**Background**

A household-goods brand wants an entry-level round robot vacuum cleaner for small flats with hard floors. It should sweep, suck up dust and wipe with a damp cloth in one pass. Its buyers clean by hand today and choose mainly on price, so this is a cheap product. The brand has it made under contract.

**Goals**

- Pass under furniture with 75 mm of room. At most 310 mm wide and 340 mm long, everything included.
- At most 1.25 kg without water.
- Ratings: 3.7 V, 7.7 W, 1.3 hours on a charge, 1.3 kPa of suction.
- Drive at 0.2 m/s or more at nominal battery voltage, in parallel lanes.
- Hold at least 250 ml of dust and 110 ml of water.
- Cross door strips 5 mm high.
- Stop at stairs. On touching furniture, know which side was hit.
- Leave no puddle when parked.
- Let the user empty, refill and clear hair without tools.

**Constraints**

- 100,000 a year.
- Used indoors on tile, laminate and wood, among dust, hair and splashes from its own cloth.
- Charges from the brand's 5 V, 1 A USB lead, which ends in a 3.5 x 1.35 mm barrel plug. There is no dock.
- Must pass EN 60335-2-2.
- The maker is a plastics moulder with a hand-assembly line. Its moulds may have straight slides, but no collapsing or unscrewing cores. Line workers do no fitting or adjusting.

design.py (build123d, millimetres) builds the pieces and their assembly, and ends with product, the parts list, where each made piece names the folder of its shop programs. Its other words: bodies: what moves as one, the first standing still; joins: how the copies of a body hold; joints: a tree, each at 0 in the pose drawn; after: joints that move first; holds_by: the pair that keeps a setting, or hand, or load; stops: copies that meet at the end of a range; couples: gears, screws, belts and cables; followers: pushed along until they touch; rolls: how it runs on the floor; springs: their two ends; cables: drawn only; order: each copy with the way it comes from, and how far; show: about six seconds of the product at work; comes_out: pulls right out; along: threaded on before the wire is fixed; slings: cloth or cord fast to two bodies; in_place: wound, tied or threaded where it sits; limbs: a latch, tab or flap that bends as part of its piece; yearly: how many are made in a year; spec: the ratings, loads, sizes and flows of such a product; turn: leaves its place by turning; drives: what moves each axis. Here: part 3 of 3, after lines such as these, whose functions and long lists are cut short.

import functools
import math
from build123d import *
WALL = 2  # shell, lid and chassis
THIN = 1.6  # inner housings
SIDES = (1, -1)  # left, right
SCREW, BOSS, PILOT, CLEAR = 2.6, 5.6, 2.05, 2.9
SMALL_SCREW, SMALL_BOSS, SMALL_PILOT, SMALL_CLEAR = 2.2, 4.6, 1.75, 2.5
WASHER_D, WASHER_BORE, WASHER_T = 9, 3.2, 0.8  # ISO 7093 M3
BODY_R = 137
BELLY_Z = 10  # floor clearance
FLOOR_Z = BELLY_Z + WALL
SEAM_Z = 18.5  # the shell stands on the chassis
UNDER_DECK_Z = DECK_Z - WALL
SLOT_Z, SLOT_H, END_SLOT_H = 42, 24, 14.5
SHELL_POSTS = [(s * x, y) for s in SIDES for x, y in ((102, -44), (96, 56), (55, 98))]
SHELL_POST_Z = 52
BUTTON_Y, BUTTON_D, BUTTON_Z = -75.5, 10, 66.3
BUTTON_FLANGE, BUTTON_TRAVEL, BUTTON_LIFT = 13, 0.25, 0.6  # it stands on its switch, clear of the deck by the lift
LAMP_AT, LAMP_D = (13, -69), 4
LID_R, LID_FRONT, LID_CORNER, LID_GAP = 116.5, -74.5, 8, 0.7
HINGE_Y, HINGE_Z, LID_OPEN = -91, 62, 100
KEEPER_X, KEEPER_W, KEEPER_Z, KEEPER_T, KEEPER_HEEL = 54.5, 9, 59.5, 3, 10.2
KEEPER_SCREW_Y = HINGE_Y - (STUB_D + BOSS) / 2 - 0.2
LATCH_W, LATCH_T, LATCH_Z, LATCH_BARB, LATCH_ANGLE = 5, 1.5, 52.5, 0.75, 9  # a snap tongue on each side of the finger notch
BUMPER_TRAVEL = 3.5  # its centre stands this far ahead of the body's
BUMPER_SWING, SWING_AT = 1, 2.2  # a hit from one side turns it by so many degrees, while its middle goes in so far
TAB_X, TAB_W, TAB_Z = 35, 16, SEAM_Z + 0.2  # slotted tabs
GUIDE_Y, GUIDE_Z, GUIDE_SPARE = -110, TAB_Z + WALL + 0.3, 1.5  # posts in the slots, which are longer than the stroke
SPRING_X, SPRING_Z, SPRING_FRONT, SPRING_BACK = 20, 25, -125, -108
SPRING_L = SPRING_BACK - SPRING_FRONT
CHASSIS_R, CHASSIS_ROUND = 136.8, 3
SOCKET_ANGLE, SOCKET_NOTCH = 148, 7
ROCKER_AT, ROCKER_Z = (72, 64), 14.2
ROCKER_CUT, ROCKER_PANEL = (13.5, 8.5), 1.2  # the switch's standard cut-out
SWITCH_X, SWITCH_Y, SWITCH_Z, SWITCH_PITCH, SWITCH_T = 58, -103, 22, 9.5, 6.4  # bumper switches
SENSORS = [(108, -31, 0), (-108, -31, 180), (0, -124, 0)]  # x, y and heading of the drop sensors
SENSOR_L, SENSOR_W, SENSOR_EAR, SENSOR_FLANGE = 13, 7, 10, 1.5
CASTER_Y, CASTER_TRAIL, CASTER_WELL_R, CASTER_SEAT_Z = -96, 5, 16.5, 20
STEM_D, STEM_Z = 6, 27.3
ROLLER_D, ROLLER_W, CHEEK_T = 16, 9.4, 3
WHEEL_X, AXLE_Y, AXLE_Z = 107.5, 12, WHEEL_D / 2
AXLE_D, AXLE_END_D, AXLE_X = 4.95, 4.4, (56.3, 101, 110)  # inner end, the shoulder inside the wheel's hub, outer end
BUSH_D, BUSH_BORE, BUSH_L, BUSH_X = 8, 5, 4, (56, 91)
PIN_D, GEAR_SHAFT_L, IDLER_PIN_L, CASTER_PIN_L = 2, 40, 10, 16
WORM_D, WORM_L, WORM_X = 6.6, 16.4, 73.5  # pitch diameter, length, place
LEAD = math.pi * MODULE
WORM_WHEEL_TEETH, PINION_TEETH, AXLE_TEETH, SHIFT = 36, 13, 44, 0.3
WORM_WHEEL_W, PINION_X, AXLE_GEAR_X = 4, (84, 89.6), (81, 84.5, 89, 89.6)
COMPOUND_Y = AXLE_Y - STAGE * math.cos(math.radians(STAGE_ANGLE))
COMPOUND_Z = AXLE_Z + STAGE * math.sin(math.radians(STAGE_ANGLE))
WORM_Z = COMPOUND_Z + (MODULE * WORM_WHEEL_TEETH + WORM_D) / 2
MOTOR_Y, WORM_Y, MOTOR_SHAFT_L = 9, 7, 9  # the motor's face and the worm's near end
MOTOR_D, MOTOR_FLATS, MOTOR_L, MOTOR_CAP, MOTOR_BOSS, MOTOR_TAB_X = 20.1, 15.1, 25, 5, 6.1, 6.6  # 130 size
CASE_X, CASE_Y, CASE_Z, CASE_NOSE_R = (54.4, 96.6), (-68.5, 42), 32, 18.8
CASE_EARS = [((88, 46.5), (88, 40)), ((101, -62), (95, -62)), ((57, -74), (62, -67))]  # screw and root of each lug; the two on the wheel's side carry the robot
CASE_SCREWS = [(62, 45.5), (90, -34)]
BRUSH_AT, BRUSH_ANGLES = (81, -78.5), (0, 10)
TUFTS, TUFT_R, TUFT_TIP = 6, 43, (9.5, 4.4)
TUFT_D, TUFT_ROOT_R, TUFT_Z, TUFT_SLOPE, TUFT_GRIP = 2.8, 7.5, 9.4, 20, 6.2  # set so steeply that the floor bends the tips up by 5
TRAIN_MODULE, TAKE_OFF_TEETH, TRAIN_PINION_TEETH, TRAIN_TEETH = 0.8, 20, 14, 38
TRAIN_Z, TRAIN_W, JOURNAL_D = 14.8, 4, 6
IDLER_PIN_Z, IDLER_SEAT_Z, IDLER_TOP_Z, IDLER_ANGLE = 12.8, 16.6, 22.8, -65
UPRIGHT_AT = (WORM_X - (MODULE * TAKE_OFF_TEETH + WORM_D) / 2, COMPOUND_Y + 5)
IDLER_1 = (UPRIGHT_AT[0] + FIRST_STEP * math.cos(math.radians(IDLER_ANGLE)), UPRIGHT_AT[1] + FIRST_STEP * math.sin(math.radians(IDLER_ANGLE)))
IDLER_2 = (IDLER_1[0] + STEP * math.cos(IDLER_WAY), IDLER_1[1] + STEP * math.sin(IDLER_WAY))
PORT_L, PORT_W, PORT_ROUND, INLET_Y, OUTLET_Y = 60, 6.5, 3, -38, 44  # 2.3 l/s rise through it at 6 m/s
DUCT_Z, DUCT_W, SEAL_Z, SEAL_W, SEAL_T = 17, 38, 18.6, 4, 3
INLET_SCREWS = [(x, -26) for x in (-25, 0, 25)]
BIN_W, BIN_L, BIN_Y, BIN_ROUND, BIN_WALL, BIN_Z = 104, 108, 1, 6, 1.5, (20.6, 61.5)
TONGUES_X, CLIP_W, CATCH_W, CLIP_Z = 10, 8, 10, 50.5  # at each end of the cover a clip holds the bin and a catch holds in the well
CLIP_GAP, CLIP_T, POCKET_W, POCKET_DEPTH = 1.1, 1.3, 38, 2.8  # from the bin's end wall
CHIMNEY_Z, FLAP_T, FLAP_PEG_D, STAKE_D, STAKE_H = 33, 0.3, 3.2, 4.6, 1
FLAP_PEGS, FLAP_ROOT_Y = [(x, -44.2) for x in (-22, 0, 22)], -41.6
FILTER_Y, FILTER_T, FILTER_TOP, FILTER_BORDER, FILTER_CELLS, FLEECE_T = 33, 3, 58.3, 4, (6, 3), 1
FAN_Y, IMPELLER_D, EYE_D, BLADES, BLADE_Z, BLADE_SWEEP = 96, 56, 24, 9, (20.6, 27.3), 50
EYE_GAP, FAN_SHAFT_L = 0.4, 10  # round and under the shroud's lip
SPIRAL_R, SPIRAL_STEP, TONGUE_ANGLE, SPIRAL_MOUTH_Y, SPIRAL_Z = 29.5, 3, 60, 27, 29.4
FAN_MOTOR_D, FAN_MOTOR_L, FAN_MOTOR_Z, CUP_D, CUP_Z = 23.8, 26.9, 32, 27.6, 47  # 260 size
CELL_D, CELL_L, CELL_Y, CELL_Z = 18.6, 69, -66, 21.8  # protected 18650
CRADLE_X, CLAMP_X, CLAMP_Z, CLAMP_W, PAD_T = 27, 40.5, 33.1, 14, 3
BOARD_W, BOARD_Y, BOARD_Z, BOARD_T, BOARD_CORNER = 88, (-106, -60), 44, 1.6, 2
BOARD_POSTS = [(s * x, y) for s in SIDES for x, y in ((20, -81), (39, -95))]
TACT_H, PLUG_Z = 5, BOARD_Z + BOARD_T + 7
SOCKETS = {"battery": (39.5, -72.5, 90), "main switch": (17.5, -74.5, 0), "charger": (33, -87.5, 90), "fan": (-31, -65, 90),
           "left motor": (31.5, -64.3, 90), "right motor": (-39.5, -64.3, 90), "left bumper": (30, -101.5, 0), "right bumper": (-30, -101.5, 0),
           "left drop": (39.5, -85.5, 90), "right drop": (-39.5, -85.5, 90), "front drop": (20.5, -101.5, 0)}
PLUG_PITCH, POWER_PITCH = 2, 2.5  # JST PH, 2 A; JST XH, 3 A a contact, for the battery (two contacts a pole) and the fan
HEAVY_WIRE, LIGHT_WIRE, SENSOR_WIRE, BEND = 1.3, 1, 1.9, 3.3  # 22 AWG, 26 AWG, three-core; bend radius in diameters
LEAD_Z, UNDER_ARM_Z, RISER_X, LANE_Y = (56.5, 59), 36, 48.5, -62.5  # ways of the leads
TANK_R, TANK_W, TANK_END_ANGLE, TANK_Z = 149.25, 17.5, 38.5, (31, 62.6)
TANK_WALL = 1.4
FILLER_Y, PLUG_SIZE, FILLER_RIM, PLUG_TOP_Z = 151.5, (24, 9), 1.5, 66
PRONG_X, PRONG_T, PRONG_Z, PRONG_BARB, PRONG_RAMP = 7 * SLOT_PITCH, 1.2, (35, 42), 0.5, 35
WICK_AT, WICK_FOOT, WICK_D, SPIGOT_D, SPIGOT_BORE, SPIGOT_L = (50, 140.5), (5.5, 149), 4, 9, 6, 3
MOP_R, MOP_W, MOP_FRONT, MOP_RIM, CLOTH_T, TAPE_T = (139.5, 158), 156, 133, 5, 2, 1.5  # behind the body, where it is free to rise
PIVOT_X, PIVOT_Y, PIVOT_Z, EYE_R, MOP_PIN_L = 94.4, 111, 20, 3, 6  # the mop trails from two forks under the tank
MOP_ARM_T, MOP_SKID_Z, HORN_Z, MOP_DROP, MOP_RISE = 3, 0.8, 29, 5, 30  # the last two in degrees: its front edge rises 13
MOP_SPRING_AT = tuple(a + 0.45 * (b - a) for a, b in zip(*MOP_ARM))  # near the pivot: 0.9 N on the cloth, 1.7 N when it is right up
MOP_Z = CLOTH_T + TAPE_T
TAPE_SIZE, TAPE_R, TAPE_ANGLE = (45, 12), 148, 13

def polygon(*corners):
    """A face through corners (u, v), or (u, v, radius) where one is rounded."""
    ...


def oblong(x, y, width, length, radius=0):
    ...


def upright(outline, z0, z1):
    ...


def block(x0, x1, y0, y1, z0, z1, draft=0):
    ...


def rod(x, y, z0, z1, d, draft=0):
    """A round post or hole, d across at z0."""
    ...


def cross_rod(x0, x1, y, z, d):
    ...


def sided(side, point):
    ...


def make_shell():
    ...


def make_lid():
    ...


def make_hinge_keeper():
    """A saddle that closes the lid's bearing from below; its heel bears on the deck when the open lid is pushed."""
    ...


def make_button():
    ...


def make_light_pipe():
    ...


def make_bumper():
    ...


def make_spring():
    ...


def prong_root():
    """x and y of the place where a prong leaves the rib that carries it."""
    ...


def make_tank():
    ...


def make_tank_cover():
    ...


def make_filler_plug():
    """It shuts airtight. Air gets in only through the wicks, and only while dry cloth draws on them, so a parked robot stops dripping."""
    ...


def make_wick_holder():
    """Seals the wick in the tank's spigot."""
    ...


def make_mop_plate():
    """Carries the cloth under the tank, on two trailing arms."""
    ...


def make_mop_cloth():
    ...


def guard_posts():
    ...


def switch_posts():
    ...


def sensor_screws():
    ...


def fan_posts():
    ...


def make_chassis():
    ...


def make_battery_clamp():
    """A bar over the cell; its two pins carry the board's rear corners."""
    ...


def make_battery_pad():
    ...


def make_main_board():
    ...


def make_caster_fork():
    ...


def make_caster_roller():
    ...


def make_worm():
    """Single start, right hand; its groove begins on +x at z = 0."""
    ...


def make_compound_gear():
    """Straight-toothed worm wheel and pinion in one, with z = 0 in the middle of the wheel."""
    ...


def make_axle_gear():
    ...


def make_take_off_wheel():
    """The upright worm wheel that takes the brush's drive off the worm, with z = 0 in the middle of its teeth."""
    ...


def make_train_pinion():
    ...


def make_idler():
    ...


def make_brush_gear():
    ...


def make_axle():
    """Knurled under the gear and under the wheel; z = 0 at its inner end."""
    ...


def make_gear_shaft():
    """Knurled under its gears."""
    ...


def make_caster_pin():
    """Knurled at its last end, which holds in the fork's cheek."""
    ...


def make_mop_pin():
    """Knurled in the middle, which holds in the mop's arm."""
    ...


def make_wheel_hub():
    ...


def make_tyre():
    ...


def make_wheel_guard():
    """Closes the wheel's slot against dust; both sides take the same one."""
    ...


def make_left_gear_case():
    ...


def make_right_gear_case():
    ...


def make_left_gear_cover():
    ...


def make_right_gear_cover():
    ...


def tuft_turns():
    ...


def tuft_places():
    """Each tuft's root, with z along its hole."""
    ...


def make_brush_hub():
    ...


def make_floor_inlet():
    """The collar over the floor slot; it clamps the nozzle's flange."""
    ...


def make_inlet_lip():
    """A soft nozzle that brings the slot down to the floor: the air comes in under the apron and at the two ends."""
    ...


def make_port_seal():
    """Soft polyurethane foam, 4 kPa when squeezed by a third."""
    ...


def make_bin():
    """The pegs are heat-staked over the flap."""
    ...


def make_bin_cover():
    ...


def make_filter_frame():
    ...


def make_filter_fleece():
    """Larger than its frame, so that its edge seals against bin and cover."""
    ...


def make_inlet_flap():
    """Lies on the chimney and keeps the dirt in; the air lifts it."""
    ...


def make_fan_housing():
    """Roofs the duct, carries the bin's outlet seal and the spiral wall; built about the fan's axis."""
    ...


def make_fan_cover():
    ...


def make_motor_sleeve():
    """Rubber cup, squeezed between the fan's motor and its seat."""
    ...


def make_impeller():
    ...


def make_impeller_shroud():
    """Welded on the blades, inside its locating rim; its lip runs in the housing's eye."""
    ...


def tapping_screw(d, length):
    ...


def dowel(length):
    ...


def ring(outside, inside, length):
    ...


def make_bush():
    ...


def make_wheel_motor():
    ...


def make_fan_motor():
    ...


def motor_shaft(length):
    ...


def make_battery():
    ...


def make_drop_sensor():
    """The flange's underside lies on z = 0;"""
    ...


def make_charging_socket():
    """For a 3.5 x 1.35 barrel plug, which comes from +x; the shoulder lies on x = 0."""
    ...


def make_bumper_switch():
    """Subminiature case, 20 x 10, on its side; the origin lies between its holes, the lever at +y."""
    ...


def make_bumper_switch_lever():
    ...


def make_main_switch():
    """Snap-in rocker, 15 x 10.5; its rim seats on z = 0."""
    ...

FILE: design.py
def make_main_switch_rocker():
    r = ROCKER_CUT[0] / 2 - 1.3
    with BuildPart() as rocker:
        with BuildSketch(Plane.XZ):
            with Locations(Location((0, 0.75), 11)):
                Circle(r)
                add(polygon((0, 1), (-r, 2.1), (-r, -2), (r, -2), (r, 2.1)), mode=Mode.INTERSECT)
        extrude(amount=ROCKER_CUT[1] / 2 - 1, both=True)
        add(Rot(0, 0, 90) * cross_rod(-3.8, 3.8, 0, 0.75, 1.2))
    return rocker.part


def make_start_switch():
    """Tactile switch, 6 x 6, surface mount."""
    with BuildPart() as body:
        add([upright(oblong(0, 0, 6, 6), 0, 3.5), *[block(-4.5, 4.5, s * 2.25 - 0.35, s * 2.25 + 0.35, 0, 0.3) for s in SIDES]])
        add(rod(0, 0, 2.7 - BUTTON_TRAVEL, 3.5, 3.7), mode=Mode.SUBTRACT)
    return body.part


def make_start_switch_plunger():
    with BuildPart() as plunger:
        add(rod(0, 0, 2.7, TACT_H, 3.5))
        chamfer(plunger.faces().sort_by(Axis.Z)[-1].edges(), 0.15)
    return plunger.part


def make_tuft():
    """A bundle of nylon bristles along x, straight when free. The floor bends it, and its fanned outer third lies flat there."""
    root, (wide, thick) = tuft_places()[0], TUFT_TIP
    with BuildPart() as tuft:
        with BuildSketch(Plane(root).offset(TUFT_GRIP)):
            Ellipse(TUFT_D / 2 - 0.15, TUFT_D / 2 - 0.1)
        for r, z, high, across_it in ((0.5 * TUFT_R, 4.4, 3, 4.2), (0.75 * TUFT_R, 1.7, 3.6, 6.4), (TUFT_R, thick / 2 - 0.3, thick, wide)):
            with BuildSketch(Plane((r, 0, z), x_dir=(0, 0, -1), z_dir=(1, 0, 0))):
                Ellipse(high / 2, across_it / 2)
        loft()
        split(bisect_by=Plane.XY)
        add(root * rod(0, 0, 0, TUFT_GRIP, TUFT_D + 0.1))
    return tuft.part


def make_wick():
    """A soft cord from the tank's floor to the cloth; its long slack run along x lets the mop rise."""
    run, head = math.dist(WICK_AT, WICK_FOOT), TANK_Z[0] + TANK_WALL + 2
    with BuildPart() as wick:
        with BuildLine(Plane.XZ):
            FilletPolyline((0, head), (0, PIVOT_Z), (run, MOP_Z + WALL + 7), (run, CLOTH_T), radius=1.5 * WICK_D)
        with BuildSketch(Plane.XY.offset(head)):
            Circle(WICK_D / 2)
        sweep()
    return wick.part


def make_hook_tape():
    with BuildPart() as tape:
        add(upright(oblong(0, 0, *TAPE_SIZE, 2), 0, TAPE_T))
    return tape.part


# ======== Places ========

FLIP = Rot(180, 0, 0)
FORWARD = Rot(90, 0, 0)  # z points to -y


def outboard(side, x, y, z, angle=0.0):
    """On a shaft along x, with z pointing outward; the angle runs from +y toward +z."""
    return Plane((side * x, y, z), x_dir=(0, 1, 0), z_dir=(side, 0, 0)).location * Rot(0, 0, side * angle)


def meshed(angle, teeth, mate_teeth, centre, mate_centre):
    """The angle at which a gear's mate has a gap for its tooth."""
    way = math.degrees(math.atan2(mate_centre[1] - centre[1], mate_centre[0] - centre[0]))
    return way + 180 - (angle - way) * teeth / mate_teeth + 180 / mate_teeth


def in_groove(around, y, teeth):
    """How far a worm wheel at y is turned so that a tooth lies in the worm's groove, at that angle round the worm."""
    return (WORM_Y - LEAD * around / 360 - y) / LEAD * 360 / teeth


COMPOUND_ANGLE = 90 - in_groove(270, COMPOUND_Y, WORM_WHEEL_TEETH)
AXLE_GEAR_ANGLE = meshed(COMPOUND_ANGLE, PINION_TEETH, AXLE_TEETH, (COMPOUND_Y, COMPOUND_Z), (AXLE_Y, AXLE_Z))


def take_off_place(side):
    return Pos(*sided(side, UPRIGHT_AT), WORM_Z) * Rot(0, 0, 90 - 90 * side + side * in_groove(90 + 90 * side, UPRIGHT_AT[1], TAKE_OFF_TEETH))


def train_places(side):
    """Brush gear, second idler, first idler and pinion, each in mesh with the one before."""
    centres, angles = [sided(side, at) for at in (BRUSH_AT, IDLER_2, IDLER_1, UPRIGHT_AT)], [BRUSH_ANGLES[side < 0]]
    for k, teeth in enumerate((TRAIN_TEETH, TRAIN_TEETH, TRAIN_PINION_TEETH)):
        angles.append(meshed(angles[-1], TRAIN_TEETH, teeth, centres[k], centres[k + 1]))
    return [Pos(*centre) * Rot(0, 0, angle) for centre, angle in zip(centres, angles)]


def switch_place(side):
    """The lever's tip points outward."""
    return Pos(SWITCH_X, SWITCH_Y, SWITCH_Z + SWITCH_T) * FLIP if side > 0 else Pos(-SWITCH_X, SWITCH_Y, SWITCH_Z) * Rot(0, 0, 180)


def wick_place(side):
    (x0, y0), (x1, y1) = sided(side, WICK_AT), sided(side, WICK_FOOT)
    return Pos(x0, y0) * Rot(0, 0, math.degrees(math.atan2(y1 - y0, x1 - x0)))


SOCKET_PLACE = Rot(0, 0, SOCKET_ANGLE) * Pos(CHASSIS_R - WALL - 0.2, 0, SEAM_Z)
ROCKER_PLACE = Pos(*ROCKER_AT, ROCKER_Z) * FLIP
FAN_MOTOR_PLACE = Pos(0, FAN_Y, FAN_MOTOR_Z) * FLIP
FILTER_PLACE = Pos(0, FILTER_Y + FILTER_T / 2, BIN_Z[0] + BIN_WALL) * FORWARD
SENSOR_PLACES = [Pos(x, y, SEAM_Z) * Rot(0, 0, heading) for x, y, heading in SENSORS]
WASHER_SEATS = [(TAB_X, GUIDE_Y, GUIDE_Z), (-TAB_X, GUIDE_Y, GUIDE_Z), (0, CASTER_Y, STEM_Z)]
SCREWS = {"shell": [Pos(x, y, SHELL_POST_Z - WALL) * FLIP for x, y in SHELL_POSTS],
          "left case": [Pos(*at, CASE_Z + THIN) for at in CASE_SCREWS], "right case": [Pos(*sided(-1, at), CASE_Z + THIN) for at in CASE_SCREWS],
          "guards": [Pos(x, y, SEAM_Z + THIN) for x, y in guard_posts()], "sensors": [Pos(x, y, SEAM_Z + SENSOR_FLANGE) for x, y in sensor_screws()],
          "fan": [Pos(x, y, SPIRAL_Z + THIN) for x, y in fan_posts()], "clamp": [Pos(s * CLAMP_X, CELL_Y, CLAMP_Z + WALL) for s in SIDES],
          "board": [Pos(x, y, BOARD_Z + BOARD_T) for x, y in BOARD_POSTS], "bumper": [Pos(x, y, z + WASHER_T) for x, y, z in WASHER_SEATS[:2]],
          "caster": [Pos(0, CASTER_Y, STEM_Z + WASHER_T)], "keepers": [Pos(s * KEEPER_X, KEEPER_SCREW_Y, KEEPER_Z - KEEPER_T) * FLIP for s in SIDES]}


def copies(name, first, last=None):
    return [f"{name}-{k}" for k in range(first, (last or first) + 1)]


def screws(job):
    before = sum(len(SCREWS[other]) for other in list(SCREWS)[:list(SCREWS).index(job)])
    return copies("Screw", before + 1, before + len(SCREWS[job]))


# ======== Leads ========

def lead(d, colour, *corners):
    """A lead on the chassis through these corners, each rounded to a little over three diameters."""
    points = [Vector(corner) for corner in corners]
    ways = [(b - a).normalized() for a, b in zip(points, points[1:])]
    through = [(points[0], ways[0])]
    for corner, before, after in zip(points[1:], ways, ways[1:]):
        run = BEND * d * math.tan(math.radians(before.get_angle(after)) / 2)
        through += [(corner - before * run, before), (corner + after * run, after)]
    through.append((points[-1], ways[-1]))
    return {"d": d, "finish": f"{colour} plastic", "through": [["frame", [round(v, 2) for v in at], [round(v, 3) for v in way]] for at, way in through]}


def pole(socket, offset=0):
    """x and y of a contact of a board socket, this far from its middle."""
    x, y, heading = SOCKETS[socket]
    return (x, y + offset) if heading else (x + offset, y)


def plug_in(socket, offset, height):
    return [(*pole(socket, offset), height), (*pole(socket, offset), PLUG_Z)]


def harness():
    leads, (low, high) = [], LEAD_Z
    for k, colour in ((1, "red"), (-1, "black")):
        for s, side in zip(SIDES, ("left", "right")):
            x, y = s * (WORM_X + k * MOTOR_TAB_X), pole(f"{side} motor", -k)[1]
            leads.append(lead(LIGHT_WIRE, colour, (x, MOTOR_Y + MOTOR_L + 3, WORM_Z), (x, CASE_Y[1] + 5, WORM_Z), (x, CASE_Y[1] + 5, low), (x, y, low), *plug_in(f"{side} motor", -k, low)))
            x, y = s * (SWITCH_X + (0.8 if k > 0 else -8)), SWITCH_Y + 9.3
            leads.append(lead(LIGHT_WIRE, "yellow", (x, y, SWITCH_Z + SWITCH_T / 2), (x, y + 3.6, SWITCH_Z + SWITCH_T / 2), (x, y + 3.6, UNDER_ARM_Z - 3),
                              (s * (RISER_X - 1), y + 2 + k, BOARD_Z), (s * (RISER_X - 1), y + 2 + k, low), *plug_in(f"{side} bumper", s * k, low)))
        x, y = ROCKER_AT[0] + 2.5 + 2.5 * k, LANE_Y - k
        leads.append(lead(LIGHT_WIRE, "blue", (x, ROCKER_AT[1], ROCKER_Z + 16.5), (x, ROCKER_AT[1], high), (x, y, high), (pole("main switch", k)[0], y, high), *plug_in("main switch", k, high)))
        tab, x, y = (-FAN_MOTOR_D / 2 - 3, FAN_Y + 3 * k, FAN_MOTOR_Z + FAN_MOTOR_L - 2.5), -WORM_X + 3 + k, pole("fan", k * POWER_PITCH / 2)[1]
        leads.append(lead(HEAVY_WIRE, colour, tab, (tab[0] - 8, *tab[1:]), (x, 64 + k, high), (x, y, high), *plug_in("fan", k * POWER_PITCH / 2, high)))
        tag, x, z = (SOCKET_PLACE * Pos(-8, 2.5 * k, SOCKET_NOTCH / 2 + 2.9)).position, -WORM_X - 2.5 - k, low + 1.2
        leads.append(lead(LIGHT_WIRE, colour, tag, (tag.X, tag.Y, low), (x, 62 - k, low), (x, -61 - k, z), (-RISER_X - k, -61 - k, z), (-RISER_X - k, -78 - k, z),
                          (-RISER_X + 18, pole("charger", -k)[1], z), *plug_in("charger", -k, z)))
    for k, colour in zip(range(-2, 3), ("red", "black", "white", "black", "red")):
        y, z, top = CELL_Y - 6 + 0.75 * k, CELL_Z + 1.3 * (k % 2), pole("battery", k * POWER_PITCH)[1]
        leads.append(lead(HEAVY_WIRE, colour, (CELL_L / 2, y, z), (RISER_X + 1.5 * (k % 2), y, z), (RISER_X + 1.5 * (k % 2), top, high), *plug_in("battery", k * POWER_PITCH, high)))
    for place, socket, (x, y), height in zip(SENSOR_PLACES, ("left drop", "right drop", "front drop"), ((RISER_X + 5, -84), (-RISER_X - 5, -84), (11, -113)), (UNDER_ARM_Z, UNDER_ARM_Z, 31)):
        outlet = (place * Pos(-1, 0, SENSOR_FLANGE + 3)).position
        leads.append(lead(SENSOR_WIRE, "grey", outlet, (outlet.X, outlet.Y, height), (x, y, height), (x, y, high + 0.4), *plug_in(socket, 0, high + 0.4)))
    return leads


if __name__ == "__main__":
    keeper, spring, wick_holder, wick, tape, mop_pin = make_hinge_keeper(), make_spring(), make_wick_holder(), make_wick(), make_hook_tape(), make_mop_pin()
    motor, shaft, worm, compound, axle_gear, axle, bush = make_wheel_motor(), motor_shaft(MOTOR_SHAFT_L), make_worm(), make_compound_gear(), make_axle_gear(), make_axle(), make_bush()
    take_off, pinion, idler, brush_gear, brush_hub, tuft = make_take_off_wheel(), make_train_pinion(), make_idler(), make_brush_gear(), make_brush_hub(), make_tuft()
    hub, tyre, guard, seal, sensor = make_wheel_hub(), make_tyre(), make_wheel_guard(), make_port_seal(), make_drop_sensor()
    switch, lever, gear_shaft, idler_pin, washer = make_bumper_switch(), make_bumper_switch_lever(), make_gear_shaft(), dowel(IDLER_PIN_L), ring(WASHER_D, WASHER_BORE, WASHER_T)
    screw, long_screw, small_screw, switch_screw = tapping_screw(SCREW, 8), tapping_screw(SCREW, 10), tapping_screw(SMALL_SCREW, 6.5), tapping_screw(SMALL_SCREW, 13)
    assembly = Compound(children=[
        Location() * make_chassis(),  # Chassis-1
        Location() * make_shell(),  # Shell-1
        Location() * make_lid(),  # Lid-1
        *[Pos(s * KEEPER_X, HINGE_Y) * keeper for s in SIDES],  # Hinge keeper
        Pos(0, BUTTON_Y) * make_button(),  # Button-1
        Pos(*LAMP_AT) * make_light_pipe(),  # Light pipe-1
        Pos(0, -BUMPER_TRAVEL) * make_bumper(),  # Bumper-1
        *[Pos(s * SPRING_X, SPRING_BACK, SPRING_Z) * FORWARD * spring for s in SIDES],  # Bumper spring
        *[switch_place(s) * switch for s in SIDES],  # Bumper switch
        *[switch_place(s) * lever for s in SIDES],  # Bumper switch lever
        Location() * make_left_gear_case(),  # Left gear case-1
        Location() * make_right_gear_case(),  # Right gear case-1
        Location() * make_left_gear_cover(),  # Left gear cover-1
        Location() * make_right_gear_cover(),  # Right gear cover-1
        *[Pos(s * WORM_X, MOTOR_Y, WORM_Z) * FORWARD * motor for s in SIDES],  # Wheel motor
        *[Pos(s * WORM_X, MOTOR_Y, WORM_Z) * FORWARD * shaft for s in SIDES],  # Wheel motor shaft
        *[Pos(s * WORM_X, WORM_Y, WORM_Z) * FORWARD * worm for s in SIDES],  # Worm
        *[outboard(s, WORM_X, COMPOUND_Y, COMPOUND_Z, COMPOUND_ANGLE) * compound for s in SIDES],  # Compound gear
        *[outboard(s, (sum(CASE_X) - GEAR_SHAFT_L) / 2, COMPOUND_Y, COMPOUND_Z) * gear_shaft for s in SIDES],  # Gear shaft
        *[Pos(*sided(s, UPRIGHT_AT), FLOOR_Z + 0.4) * gear_shaft for s in SIDES],  # Gear shaft
        *[outboard(s, AXLE_GEAR_X[1], AXLE_Y, AXLE_Z, AXLE_GEAR_ANGLE) * axle_gear for s in SIDES],  # Axle gear
        *[outboard(s, AXLE_X[0], AXLE_Y, AXLE_Z) * axle for s in SIDES],  # Axle
        *[outboard(s, x, AXLE_Y, AXLE_Z) * bush for s in SIDES for x in BUSH_X],  # Bush
        *[outboard(s, WHEEL_X, AXLE_Y, AXLE_Z) * hub for s in SIDES],  # Wheel hub
        *[outboard(s, WHEEL_X, AXLE_Y, AXLE_Z) * tyre for s in SIDES],  # Tyre
        *[Pos(s * WHEEL_X, AXLE_Y) * Rot(0, 0, 90 - 90 * s) * guard for s in SIDES],  # Wheel guard
        *[take_off_place(s) * take_off for s in SIDES],  # Take-off wheel
        *[train_places(s)[3] * Pos(0, 0, TRAIN_Z) * pinion for s in SIDES],  # Train pinion
        *[train_places(s)[k] * idler for s in SIDES for k in (2, 1)],  # Idler
        *[Pos(*sided(s, at), IDLER_PIN_Z) * idler_pin for s in SIDES for at in (IDLER_1, IDLER_2)],  # Idler pin
        *[train_places(s)[0] * brush_gear for s in SIDES],  # Brush gear
        *[train_places(s)[0] * brush_hub for s in SIDES],  # Brush hub
        *[train_places(s)[0] * turn * tuft for s in SIDES for turn in tuft_turns()],  # Tuft
        Pos(0, CASTER_Y) * make_caster_fork(),  # Caster fork-1
        outboard(1, 0, CASTER_Y + CASTER_TRAIL, ROLLER_D / 2) * make_caster_roller(),  # Caster roller-1
        outboard(1, -CASTER_PIN_L / 2, CASTER_Y + CASTER_TRAIL, ROLLER_D / 2) * make_caster_pin(),  # Caster pin-1
        Location() * make_floor_inlet(),  # Floor inlet-1
        Pos(0, INLET_Y) * make_inlet_lip(),  # Inlet lip-1
        *[Pos(0, y, SEAL_Z) * seal for y in (INLET_Y, OUTLET_Y)],  # Port seal
        Location() * make_bin(),  # Bin-1
        Location() * make_bin_cover(),  # Bin cover-1
        Pos(0, 0, CHIMNEY_Z) * make_inlet_flap(),  # Inlet flap-1
        FILTER_PLACE * make_filter_frame(),  # Filter frame-1
        FILTER_PLACE * Pos(0, 0, FILTER_T - FLEECE_T) * make_filter_fleece(),  # Filter fleece-1
        Pos(0, FAN_Y) * make_fan_housing(),  # Fan housing-1
        Pos(0, FAN_Y) * make_fan_cover(),  # Fan cover-1
        Pos(0, FAN_Y) * make_motor_sleeve(),  # Motor sleeve-1
        FAN_MOTOR_PLACE * make_fan_motor(),  # Fan motor-1
        FAN_MOTOR_PLACE * motor_shaft(FAN_SHAFT_L),  # Fan motor shaft-1
        Pos(0, FAN_Y) * make_impeller(),  # Impeller-1
        Pos(0, FAN_Y) * make_impeller_shroud(),  # Impeller shroud-1
        Pos(0, CELL_Y, CELL_Z) * make_battery(),  # Battery-1
        Pos(0, CELL_Y) * make_battery_clamp(),  # Battery clamp-1
        Pos(0, CELL_Y, CLAMP_Z - PAD_T) * make_battery_pad(),  # Battery pad-1
        Pos(0, 0, BOARD_Z) * make_main_board(),  # Main board-1
        Pos(0, BUTTON_Y, BOARD_Z + BOARD_T) * make_start_switch(),  # Start switch-1
        Pos(0, BUTTON_Y, BOARD_Z + BOARD_T) * make_start_switch_plunger(),  # Start switch plunger-1
        ROCKER_PLACE * make_main_switch(),  # Main switch-1
        ROCKER_PLACE * make_main_switch_rocker(),  # Main switch rocker-1
        SOCKET_PLACE * make_charging_socket(),  # Charging socket-1
        *[place * sensor for place in SENSOR_PLACES],  # Drop sensor
        Location() * make_tank(),  # Tank-1
        Location() * make_tank_cover(),  # Tank cover-1
        Pos(0, FILLER_Y) * make_filler_plug(),  # Filler plug-1
        *[Pos(*sided(s, WICK_AT), TANK_Z[0] - SPIGOT_L) * wick_holder for s in SIDES],  # Wick holder
        *[wick_place(s) * wick for s in SIDES],  # Wick
        Location() * make_mop_plate(),  # Mop plate-1
        *[outboard(s, PIVOT_X - MOP_PIN_L / 2, PIVOT_Y, PIVOT_Z) * mop_pin for s in SIDES],  # Mop pin
        *[Pos(*sided(s, MOP_SPRING_AT), TANK_Z[0] - SPRING_L) * spring for s in SIDES],  # Mop spring
        *[Rot(0, 0, -s * TAPE_ANGLE) * Pos(0, TAPE_R, CLOTH_T) * tape for s in SIDES],  # Hook tape
        Location() * make_mop_cloth(),  # Mop cloth-1
        *[place * screw for places in SCREWS.values() for place in places],  # Screw
        *[Pos(*sided(s, at), CASE_Z + THIN) * long_screw for s in SIDES for at, _ in CASE_EARS],  # Long screw
        *[Pos(x, y, SEAL_Z) * small_screw for x, y in INLET_SCREWS],  # Small screw
        *[Pos(x, y, SWITCH_Z + SWITCH_T) * switch_screw for x, y in switch_posts()],  # Switch screw
        *[Pos(*seat) * washer for seat in WASHER_SEATS],  # Washer
    ])


# ======== Product ========

def made(name, material, finish, **more):
    return {name: {"folder": name.lower().replace(" ", "_").replace("-", "_"), "material": material, "finish": finish, **more}}


def bought(name, what, material, finish, grams, **more):
    return {name: {"bought": what, "material": material, "finish": finish, "grams": grams, **more}}


def put(names, way=(0, 0, 1), travel=60, **more):
    return {"put": [names] if isinstance(names, str) else names, "from": list(way), "travel": travel, **more}


def group(name, first, *steps):
    return {"group": name, "steps": [{"put": [first] if isinstance(first, str) else first}, *steps]}


def hinge(name, on, at, axis, **more):
    return {"name": name, "type": "hinge", "on": on, "moves": name, "at": list(at), "axis": list(axis), **more}


def bin_catch(s, end):
    """The tongue of the bin's cover that holds in the well, at the rear (s = 1) or the front."""
    x, wall, root = -s * TONGUES_X, BIN_Y + s * BIN_L / 2, BIN_Z[1] - 0.3
    ys = sorted((wall + s * 0.5, wall + s * 5))
    return {"name": f"{end} catch", "of": "Bin cover-1", "box": [[x - CATCH_W, ys[0], CLIP_Z - 5], [x + CATCH_W, ys[1], root]],
            "at": [x, wall + s * (CLIP_GAP + CLIP_T / 2), root], "axis": [-s, 0, 0], "range": [0, CATCH_BEND]}


def lid_latch(s, side):
    turn = Rot(0, 0, -s * LATCH_ANGLE)
    x, y, z = (turn * Pos(0, LID_R - LATCH_T / 2, UNDER_DECK_Z - 0.5)).position
    return {"name": f"{side} latch", "of": "Lid-1", "box": [[x - LATCH_W, y - 3, LATCH_Z - 5], [x + LATCH_W, y + 4, z]], "at": [x, y, z], "axis": list(-turn.x_axis.direction), "range": [0, CATCH_BEND]}


def tank_prong(s, side):
    (x, y), (low, high) = sided(s, prong_root()), PRONG_Z
    return {"name": f"{side} prong", "of": "Tank-1", "box": [[x - 2, y - 12, low - 1], [x + 2, y - 0.1, high + 1]], "at": [x, y - 0.1, (low + high) / 2], "axis": [0, 0, -s], "range": [0, CATCH_BEND]}

def drive_side(s, side):
    """Bodies, joins, joints, couples and steps of assembly of one wheel drive with its brush."""
    n, case, cover, out = 1 + (s < 0), f"{side.title()} gear case-1", f"{side.title()} gear cover-1", (s, 0, 0)
    one = lambda name: f"{name}-{n}"
    idlers, pins, bushes = [copies(name, 2 * n - 1, 2 * n) for name in ("Idler", "Idler pin", "Bush")]
    cross_shaft, upright_shaft, tufts = f"Gear shaft-{n}", f"Gear shaft-{n + 2}", copies("Tuft", TUFTS * (n - 1) + 1, TUFTS * n)
    wheel, compound, rotor, take_off, first, second, brush = [f"{side} {name}" for name in ("wheel", "compound gear", "rotor", "take-off", "first idler", "second idler", "brush")]
    return {
        "bodies": {wheel: [one("Axle"), one("Axle gear"), one("Wheel hub"), one("Tyre")], compound: [one("Compound gear"), cross_shaft], rotor: [one("Wheel motor shaft"), one("Worm")],
                   take_off: [upright_shaft, one("Take-off wheel"), one("Train pinion")], first: idlers[:1], second: idlers[1:], brush: [one("Brush gear"), one("Brush hub"), *tufts]},
        "joins": [[one("Axle"), one("Axle gear"), "press"], [one("Axle"), one("Wheel hub"), "press"], [one("Tyre"), one("Wheel hub"), "overmould"], [cross_shaft, one("Compound gear"), "press"],
                  [one("Wheel motor shaft"), one("Worm"), "press"], [upright_shaft, one("Take-off wheel"), "press"], [upright_shaft, one("Train pinion"), "press"],
                  [one("Brush gear"), one("Brush hub"), "snap"], *[[pin, case, "press"] for pin in pins],  # the pins are also shut in by the cover
                  *[[name, one("Brush hub"), "press"] for name in tufts]],  # each is folded over a wire staple that bites into the hole's wall
        "joints": [hinge(wheel, "frame", (s * WHEEL_X, AXLE_Y, AXLE_Z), (1, 0, 0)), hinge(compound, "frame", (s * WORM_X, COMPOUND_Y, COMPOUND_Z), (1, 0, 0)),
                   hinge(rotor, "frame", (s * WORM_X, MOTOR_Y, WORM_Z), (0, -1, 0)),
                   *[hinge(name, "frame", (*sided(s, at), TRAIN_Z), UP) for name, at in ((take_off, UPRIGHT_AT), (first, IDLER_1), (second, IDLER_2), (brush, BRUSH_AT))]],
        "couples": [{"follows": compound, "drive": wheel, "ratio": -AXLE_TEETH / PINION_TEETH, "between": [one("Compound gear"), one("Axle gear")]},
                    {"follows": rotor, "drive": compound, "ratio": -WORM_WHEEL_TEETH, "between": [one("Worm"), one("Compound gear")]},
                    {"follows": take_off, "drive": rotor, "ratio": s / TAKE_OFF_TEETH, "between": [one("Take-off wheel"), one("Worm")]},
                    {"follows": first, "drive": take_off, "ratio": -TRAIN_PINION_TEETH / TRAIN_TEETH, "between": [idlers[0], one("Train pinion")]},
                    {"follows": second, "drive": first, "ratio": -1, "between": idlers[::-1]},
                    {"follows": brush, "drive": second, "ratio": -1, "between": [one("Brush gear"), idlers[1]]}],
        # 0.7 mN m at 9500 rpm and 2.4 at a stall on a flat cell, after the brush's share; 122 to 1, 41% through worm and spur pair
        "drives": [{"joint": wheel, "by": [one("Wheel motor"), one("Wheel motor shaft")], "rated": 0.035, "peak": 0.12, "speed": 470, "brake": False}],
        "steps": [group(f"{side} motor", [one("Wheel motor"), one("Wheel motor shaft")], put(one("Worm"), (0, -1, 0), 20)),
                  group(f"{side} upright", upright_shaft, put(one("Train pinion"), DOWN, 15)),
                  group(f"{side} compound", cross_shaft, put(one("Compound gear"), out, 30)),
                  group(f"{side} wheel", one("Wheel hub"), {"put": [one("Tyre")], "in_place": "poured"}),  # injected round the hub
                  group(f"{side} axle", one("Axle"), put(one("Axle gear"), out, 40), put(bushes[0], (-s, 0, 0), 10), put(bushes[1], out, 30), put(f"@{side} wheel", out, 30),
                        put(f"@{side} compound", (0, COMPOUND_Y - AXLE_Y, COMPOUND_Z - AXLE_Z), 30)),
                  group(f"{side} drive", case, put(pins), put(f"@{side} upright"), put(idlers[0]), put(idlers[1]), put(one("Brush gear")), put(f"@{side} axle"),
                        put(one("Take-off wheel")), put(f"@{side} motor"), put(cover), put(screws(f"{side} case"))),
                  group(f"{side} brush", one("Brush hub"), *[put(name, tuple((train_places(s)[0] * place).z_axis.direction), 10) for name, place in zip(tufts, tuft_places())])]}


UP, DOWN = (0, 0, 1), (0, 0, -1)
CATCH_BEND = 5  # degrees by which a tongue gives way
LID_FREE, BIN_FREE, TANK_FREE = [dict.fromkeys(limbs, CATCH_BEND) for limbs in (("left latch", "right latch"), ("rear catch", "front catch"), ("left prong", "right prong"))]
WHITE, BLACK, IVORY, BLUE = "white plastic", "black plastic", "#efeadb plastic", "clear #6fbfe6"
WHEEL_MOTOR, FAN_MOTOR = [f"small brushed DC motor {rating}, knurled shaft, suppressed" for rating in ("130, 3.7 V, 13000 rpm, 1 W", "260, 3.7 V, 18000 rpm, 4.5 W")]
MICROSWITCH, ROCKER, TACT = "lever limit switch, 20 x 10 case, 5 A, solder tags", "rectangular rocker switch 15 x 10.5, cut-out 13.5 x 8.5, 1-pole, 3 A", "tactile switch 6 x 6 x 5, surface mount, 1.6 N"
LEFT, RIGHT = drive_side(1, "left"), drive_side(-1, "right")

product = {
    "name": "Robot vacuum with mop tank",
    "yearly": 100000,
    "pieces": {
        **made("Chassis", "ABS", BLACK), **made("Shell", "ABS", WHITE), **made("Lid", "ABS", WHITE), **made("Bumper", "ABS", WHITE), **made("Button", "ABS", WHITE),
        **made("Hinge keeper", "acetal (POM)", IVORY), **made("Light pipe", "PC", "#3fa9f5 plastic"), **made("Bumper spring", "stainless steel 304", "stainless steel"),
        **{name: piece for side in ("Left", "Right") for half in ("case", "cover") for name, piece in made(f"{side} gear {half}", "acetal (POM)", "grey plastic").items()},
        **made("Worm", "PA6", IVORY), **made("Compound gear", "acetal (POM)", IVORY), **made("Axle gear", "PA6", IVORY), **made("Take-off wheel", "acetal (POM)", IVORY),
        **made("Train pinion", "PA6", IVORY), **made("Idler", "acetal (POM)", IVORY), **made("Brush gear", "PA6", IVORY), **made("Brush hub", "PP", BLACK),
        **made("Axle", "cold-heading steel C10C", "zinc steel"), **made("Wheel hub", "ABS", "grey plastic"), **made("Tyre", "TPE", "black rubber"), **made("Wheel guard", "ABS", BLACK),
        **made("Caster fork", "acetal (POM)", BLACK), **made("Caster roller", "PA6", WHITE),
        **made("Gear shaft", "cold-heading steel C10C", "zinc steel"), **made("Caster pin", "cold-heading steel C10C", "zinc steel"), **made("Mop pin", "cold-heading steel C10C", "zinc steel"),
        **made("Floor inlet", "ABS", BLACK), **made("Inlet lip", "TPE", "grey rubber"), **made("Port seal", "foam", "black foam"),
        **made("Bin", "ABS", "clear", set=True), **made("Bin cover", "ABS", "clear"), **made("Inlet flap", "rubber", "black rubber"), **made("Filter frame", "ABS", BLACK), **made("Filter fleece", "felt", "white felt"),
        **made("Fan housing", "ABS", BLACK), **made("Fan cover", "ABS", BLACK), **made("Motor sleeve", "rubber", "black rubber"), **made("Impeller", "PA6", IVORY), **made("Impeller shroud", "PA6", IVORY),
        **made("Battery clamp", "ABS", BLACK), **made("Battery pad", "foam", "black foam"), **made("Main board", "FR4", "green"),
        **made("Tank", "PC", BLUE), **made("Tank cover", "PC", BLUE), **made("Filler plug", "silicone", "#8e8e90 plastic"), **made("Wick holder", "silicone", "grey rubber"),
        **made("Mop plate", "ABS", "dark grey plastic"), **made("Mop cloth", "fabric", "white fabric"), **made("Mop spring", "stainless steel 304", "stainless steel", folder="bumper_spring"),
        **bought("Wheel motor", WHEEL_MOTOR, "steel", "zinc steel", 16.6), **bought("Wheel motor shaft", WHEEL_MOTOR, "steel", "steel", 0.27),
        **bought("Fan motor", FAN_MOTOR, "steel", "zinc steel", 28), **bought("Fan motor shaft", FAN_MOTOR, "steel", "steel", 0.3),
        **bought("Battery", "lithium-ion 18650 pack 3.7 V 3000 mAh with 6 A protection board, thermistor and leads", "steel", "#7d5bb0 plastic", 50),
        **bought("Bumper switch", MICROSWITCH, "pbt", BLACK, 1.6), **bought("Bumper switch lever", MICROSWITCH, "stainless steel 301", "stainless steel", 0.15),
        **bought("Main switch", ROCKER, "pa66", BLACK, 1.4), **bought("Main switch rocker", ROCKER, "pa66", "red plastic", 0.5),
        **bought("Start switch", TACT, "pa6", BLACK, 0.25), **bought("Start switch plunger", TACT, "pom", "grey plastic", 0.03),
        **bought("Charging socket", "DC barrel socket 3.5 x 1.35 with solder tags, for a 5 V 1 A USB lead", "pbt", BLACK, 1),
        **bought("Drop sensor", "infrared reflective sensor module 3.3 V 20 mA with three-core lead", "pc", BLACK, 1.5),
        **bought("Bush", "sintered bronze bush 5 x 8 x 4", "sintered bronze SINT-A50, oil-soaked", "bronze, brass-coloured", 0.8),
        **bought("Tuft", "nylon bristle tuft, 0.15 mm filament, 37 long", "PA6", BLACK, 0.2), **bought("Wick", "soft braided polyester wick cord 4 x 66", "fabric", "white fabric", 0.3),
        **bought("Hook tape", "hook-and-loop tape 12 x 45, hook side self-adhesive, loop side to sew", "fabric", "white fabric", 0.3),
        **bought("Washer", "large or penny washer ISO7093 M3, 9 x 0.8, zinc steel", "steel", "zinc steel", 0.35),
        "Idler pin": {"bought": "ISO2338 2x10"},
        "Screw": {"bought": "TAPPING 2.6x8"}, "Long screw": {"bought": "TAPPING 2.6x10"}, "Small screw": {"bought": "TAPPING 2.2x6.5"}, "Switch screw": {"bought": "TAPPING 2.2x13"}},
    "bodies": {"frame": ["Chassis-1"], **LEFT["bodies"], **RIGHT["bodies"], "fan": ["Fan motor shaft-1", "Impeller-1", "Impeller shroud-1"],
               "caster": ["Caster fork-1", "Caster pin-1", "Washer-3", *screws("caster")], "roller": ["Caster roller-1"], "bumper": ["Bumper-1"],
               "left lever": ["Bumper switch lever-1"], "right lever": ["Bumper switch lever-2"], "lid": ["Lid-1"],
               "tank": ["Tank-1", "Tank cover-1", "Filler plug-1", *copies("Wick holder", 1, 2), *copies("Wick", 1, 2), *copies("Mop spring", 1, 2)],
               "mop": ["Mop plate-1", "Mop cloth-1", *copies("Hook tape", 1, 2), *copies("Mop pin", 1, 2)],
               "bin": ["Bin-1", "Bin cover-1", "Inlet flap-1", "Filter frame-1", "Filter fleece-1"], "button": ["Button-1"], "plunger": ["Start switch plunger-1"], "rocker": ["Main switch rocker-1"]},
    "joins": [*LEFT["joins"], *RIGHT["joins"], ["Light pipe-1", "Shell-1", "glue"], ["Main switch-1", "Chassis-1", "snap"], ["Charging socket-1", "Chassis-1", "glue"],
              ["Start switch-1", "Main board-1", "solder"], ["Battery pad-1", "Battery clamp-1", "glue"], ["Caster pin-1", "Caster fork-1", "press"],
              ["Port seal-1", "Floor inlet-1", "glue"], ["Port seal-2", "Fan housing-1", "glue"], ["Motor sleeve-1", "Fan cover-1", "press"], ["Fan motor-1", "Motor sleeve-1", "press"],
              ["Fan motor shaft-1", "Impeller-1", "press"], ["Impeller shroud-1", "Impeller-1", "weld"],
              ["Bin cover-1", "Bin-1", "snap"], ["Bin-1", "Inlet flap-1", "stake"], ["Filter fleece-1", "Filter frame-1", "glue"],
              ["Tank cover-1", "Tank-1", "weld"], ["Filler plug-1", "Tank cover-1", "press"],
              # each tape is two halves, one glued and one sewn, and the cloth peels off between them
              *[join for n in (1, 2) for join in ([f"Wick holder-{n}", "Tank-1", "press"], [f"Wick-{n}", f"Wick holder-{n}", "press"], [f"Wick-{n}", "Mop plate-1", "press"],
                                                  [f"Mop pin-{n}", "Mop plate-1", "press"], [f"Hook tape-{n}", "Mop plate-1", "glue"], [f"Hook tape-{n}", "Mop cloth-1", "sew"])]],
    "joints": [*LEFT["joints"], *RIGHT["joints"], hinge("fan", "frame", (0, FAN_Y, FAN_MOTOR_Z), UP), hinge("caster", "frame", (0, CASTER_Y, CASTER_SEAT_Z), UP),
               hinge("roller", "caster", (0, CASTER_Y + CASTER_TRAIL, ROLLER_D / 2), (1, 0, 0)),
               # a hit from one side swings it about the far toe, so that only the near switch trips
               {"name": "bumper", "type": "turn-slide", "on": "frame", "moves": "bumper", "at": [0, GUIDE_Y, TAB_Z], "axis": [0, 1, 0], "about": list(UP),
                "range": {"slide": [0, BUMPER_TRAVEL], "turn": [-BUMPER_SWING, BUMPER_SWING]}, "after": {"bumper.slide": SWING_AT}},
               *[hinge(f"{side} lever", "frame", (s * (SWITCH_X - 8.6), SWITCH_Y - 7.6, SWITCH_Z + SWITCH_T / 2), (0, 0, s), range=[0, 13]) for s, side in zip(SIDES, ("left", "right"))],
               # latches, catches and prongs are bent aside by their own ramps when lid, bin and tank are pulled
               hinge("lid", "frame", (0, HINGE_Y, HINGE_Z), (1, 0, 0), range=[0, LID_OPEN], after=LID_FREE),
               {"name": "bin", "type": "slide", "on": "frame", "moves": "bin", "at": [0, BIN_Y, BIN_Z[0]], "axis": list(UP), "range": [0, 60], "comes_out": True,
                "holds_by": "hand", "after": {**LID_FREE, "lid": LID_OPEN, **BIN_FREE}},  # at 0 its two catches hold it
               {"name": "tank", "type": "slide", "on": "frame", "moves": "tank", "at": [0, BODY_R, SLOT_Z], "axis": [0, 1, 0], "range": [0, 30], "comes_out": True, "after": TANK_FREE},
               hinge("mop", "tank", (0, PIVOT_Y, PIVOT_Z), (1, 0, 0), range=[-MOP_DROP, MOP_RISE], lifted=True),
               *[{"name": name, "type": "slide", "on": "frame", "moves": name, "at": [0, BUTTON_Y, z], "axis": list(DOWN), "range": [-lift, BUTTON_TRAVEL]}
                 for name, z, lift in (("button", UNDER_DECK_Z, BUTTON_LIFT), ("plunger", BOARD_Z + BOARD_T + TACT_H, 0))],
               hinge("rocker", "frame", (*ROCKER_AT, ROCKER_Z - 0.75), (0, -1, 0), range=[0, 22], holds_by=["Main switch rocker-1", "Main switch-1"])],
    "limbs": [*[limb(s, side) for limb in (lid_latch, tank_prong) for s, side in zip(SIDES, ("left", "right"))],
              *[bin_catch(s, end) for s, end in zip(SIDES, ("rear", "front"))],
              {"name": "flap", "of": "Inlet flap-1", "box": [[-PORT_L, FLAP_ROOT_Y, -1], [PORT_L, INLET_Y + PORT_W, 1]], "at": [0, FLAP_ROOT_Y, CHIMNEY_Z + FLAP_T / 2], "axis": [1, 0, 0], "range": [0, 60]}],
    "stops": [{"joint": "bumper.slide", "at": 0, "between": ["Bumper-1", "Chassis-1"]}, {"joint": "bumper.slide", "at": BUMPER_TRAVEL, "between": ["Bumper-1", "Chassis-1"]},
              {"joint": "lid", "at": 0, "between": ["Lid-1", "Shell-1"]}, {"joint": "lid", "at": LID_OPEN, "between": ["Lid-1", "Shell-1"]},
              {"joint": "bin", "at": 0, "between": ["Bin-1", "Chassis-1"]}, {"joint": "tank", "at": 0, "between": ["Tank-1", "Shell-1"]},
              *[{"joint": "mop", "at": angle, "between": ["Mop plate-1", "Tank-1"]} for angle in (-MOP_DROP, MOP_RISE)]],
    "slings": [[name, "tank", "mop"] for name in copies("Wick", 1, 2)],
    "couples": [*LEFT["couples"], *RIGHT["couples"]],
    "followers": [{"joint": "left lever", "between": ["Bumper switch lever-1", "Bumper-1"], "toward": -1}, {"joint": "right lever", "between": ["Bumper switch lever-2", "Bumper-1"], "toward": -1},
                  {"joint": "plunger", "between": ["Start switch plunger-1", "Button-1"], "toward": -1}],
    "springs": [spring for n, s in enumerate(SIDES, 1) for spring in (
        {"copy": f"Bumper spring-{n}", "from": ["frame", [s * SPRING_X, SPRING_BACK, SPRING_Z]], "to": ["bumper", [s * SPRING_X, SPRING_FRONT, SPRING_Z]]},
        {"copy": f"Mop spring-{n}", "from": ["mop", [*sided(s, MOP_SPRING_AT), TANK_Z[0] - SPRING_L]], "to": ["tank", [*sided(s, MOP_SPRING_AT), TANK_Z[0]]]})],
    "rolls": {"along": [0, -1, 0], "wheels": [["left wheel", "Tyre-1"], ["right wheel", "Tyre-2"], ["roller", "Caster roller-1"]]},
    # the fan's motor gives 2 mN m an ampere, and its switch chops at 2 A
    "drives": [*LEFT["drives"], *RIGHT["drives"], {"joint": "fan", "by": ["Fan motor-1", "Fan motor shaft-1"], "rated": 0.002, "peak": 0.0038, "speed": 90000, "brake": False}],
    # Rails: BAT, 3.7 V and 6 A from the protected cell, by two 22 AWG leads and two 3 A contacts a pole and a 6 A fuse;
    #   it is charged at 0.8 A from the socket's fused 5 V by the TP4056, between 3 and 44 deg C.
    #   The socket's red and black 26 AWG end in the middle ways of a four-way 2 A plug, which fits no other socket of the board.
    #   VM, 6 A, BAT behind a 15 A MOSFET and a shunt that the controller reads. The main switch opens the MOSFET's gate by a blue pair, and so cuts every drive.
    #   3V3, 0.4 A from a step-up converter behind a 2.6 V regulator, which holds down to 2.5 V on VM, for controller, gyroscope and sensors.
    # Wheel motors: 0.45 A, 1.5 A stalled; each has a 4 A MOSFET bridge and a 0.75 A resettable fuse, by red and black 26 AWG and a 2 A plug over its gear cover.
    # Fan: 1.2 A untrimmed, 0.98 A trimmed; a 20 A MOSFET that a comparator chops at 2 A, by red and black 22 AWG and a 3 A plug over the right gear cover.
    # Running, all would draw 2.3 A; the controller reads the shunt and trims the fan until they draw 2.08 A.
    # With every motor stalled they draw 5.4 A, until the controller sees that on the shunt and stops them.
    # In a reset, a boot or on the charger all drive inputs are pulled low: the wheels are braked and the fan is off. The drop sensors are then off too.
    # Bumper switches: controller inputs, by yellow pairs. Drop sensors: 3V3 behind a MOSFET that the controller works, and an analogue input each, by grey three-core leads.
    # The start button is on the board and stops the drives through the controller. There are no brakes or encoders.
    "cables": harness(),
    "order": [
        *LEFT["steps"], *RIGHT["steps"],
        group("caster", "Caster fork-1", put("Caster roller-1", DOWN, 20), put("Caster pin-1", (1, 0, 0), 20)),
        group("impeller", "Impeller-1", put("Impeller shroud-1", DOWN, 10)),
        group("fan", "Fan cover-1", put("Motor sleeve-1"), put(["Fan motor-1", "Fan motor shaft-1"]), put("@impeller", DOWN, 20)),
        group("clamp", "Battery clamp-1", put("Battery pad-1", DOWN, 10)),
        group("board", "Main board-1", put(["Start switch-1", "Start switch plunger-1"])),
        group("top", "Shell-1", {"put": ["Lid-1"], "turn": {"at": [0, HINGE_Y, HINGE_Z], "axis": [1, 0, 0], "angle": 90}, "path": [[0, 19, 0], [0, 0, 40]]},
              put(copies("Hinge keeper", 1, 2), DOWN), put(screws("keepers"), DOWN), put("Light pipe-1", DOWN), put("Button-1", DOWN)),
        group("filter", "Filter frame-1", put("Filter fleece-1", (0, -1, 0), 10)),
        group("bin", "Bin-1", put("Inlet flap-1"), put("@filter"), put("Bin cover-1")),
        group("tank", "Tank-1", put("Tank cover-1"), put("Filler plug-1"), put(copies("Wick holder", 1, 2), DOWN), put("Mop plate-1", DOWN),
              *[put(f"Mop pin-{n}", (s, 0, 0), 10) for n, s in enumerate(SIDES, 1)], put(copies("Mop spring", 1, 2), (0, 1, 0), 30), {"put": copies("Wick", 1, 2), "in_place": "threaded"},
              put(copies("Hook tape", 1, 2), DOWN), put("Mop cloth-1", DOWN)),
        {"put": ["Chassis-1"]}, put("@caster", DOWN, 30), put("Washer-3"), put(screws("caster")),
        put("Inlet lip-1"), put("Floor inlet-1"), put(copies("Small screw", 1, 3)), put(copies("Drop sensor", 1, 3)), put(screws("sensors")),
        put(["Main switch-1", "Main switch rocker-1"], DOWN, 30), put("Charging socket-1"),
        put("@left drive"), put("@right drive"), put(copies("Long screw", 1, 6)), put(copies("Wheel guard", 1, 2)), put(screws("guards")),
        put("Fan housing-1"), put("@fan"), put(screws("fan")), put(copies("Port seal", 1, 2)),
        put("Battery-1"), put("@clamp"), put(screws("clamp")),
        put(["Bumper switch-1", "Bumper switch lever-1"]), put(["Bumper switch-2", "Bumper switch lever-2"]), put(copies("Switch screw", 1, 4)),
        put("Bumper-1", travel=70), put(copies("Washer", 1, 2)), put(screws("bumper")), put(copies("Bumper spring", 1, 2)),
        put("@board"), put(screws("board")),
        put("@bin"), put("@top", travel=70), put(screws("shell"), DOWN),
        put("@left brush", DOWN, 15), put("@right brush", DOWN, 15), put("@tank", (0, 1, 0), 80)],
    "show": [{"move": {"button": BUTTON_TRAVEL}, "seconds": 0.2}, {"move": {"button": 0, "flap": 60}, "light": True, "seconds": 0.2},
             {"move": {"roll": 300, "fan": 3600}, "seconds": 2, "steady": True}, {"move": {"bumper.slide": BUMPER_TRAVEL}, "seconds": 0.2},
             {"move": {"roll": 200, "fan": 5400, "bumper.slide": 0, "caster": 180}, "seconds": 1, "steady": True},
             {"move": {"mop": MOP_RISE}, "seconds": 0.3}, {"move": {"mop": 0}, "seconds": 0.3},
             {"move": {**LID_FREE, "flap": 0}, "seconds": 0.1}, {"move": {"lid": LID_OPEN}, "seconds": 1}, {"move": BIN_FREE, "seconds": 0.1}, {"move": {"bin": 60}, "seconds": 1}],
    "spec": {"size": [278, 311, 68], "grams": 1105, "volts": 3.7, "watts": 7.7, "run_hours": 1.3,
             "flows": [{"of": "air", "bar": 0.013, "in": [0, INLET_Y, BELLY_Z + 1], "out": [0, BODY_R - 1.5, SLOT_Z], "open": {"flap": 60}},
                       {"of": "water", "bar": 0.006, "in": [0, FILLER_Y, TANK_Z[0] + 10], "out": [WICK_FOOT[0], WICK_FOOT[1] + WICK_D - 1, CLOTH_T + TAPE_T / 2]}]},
}
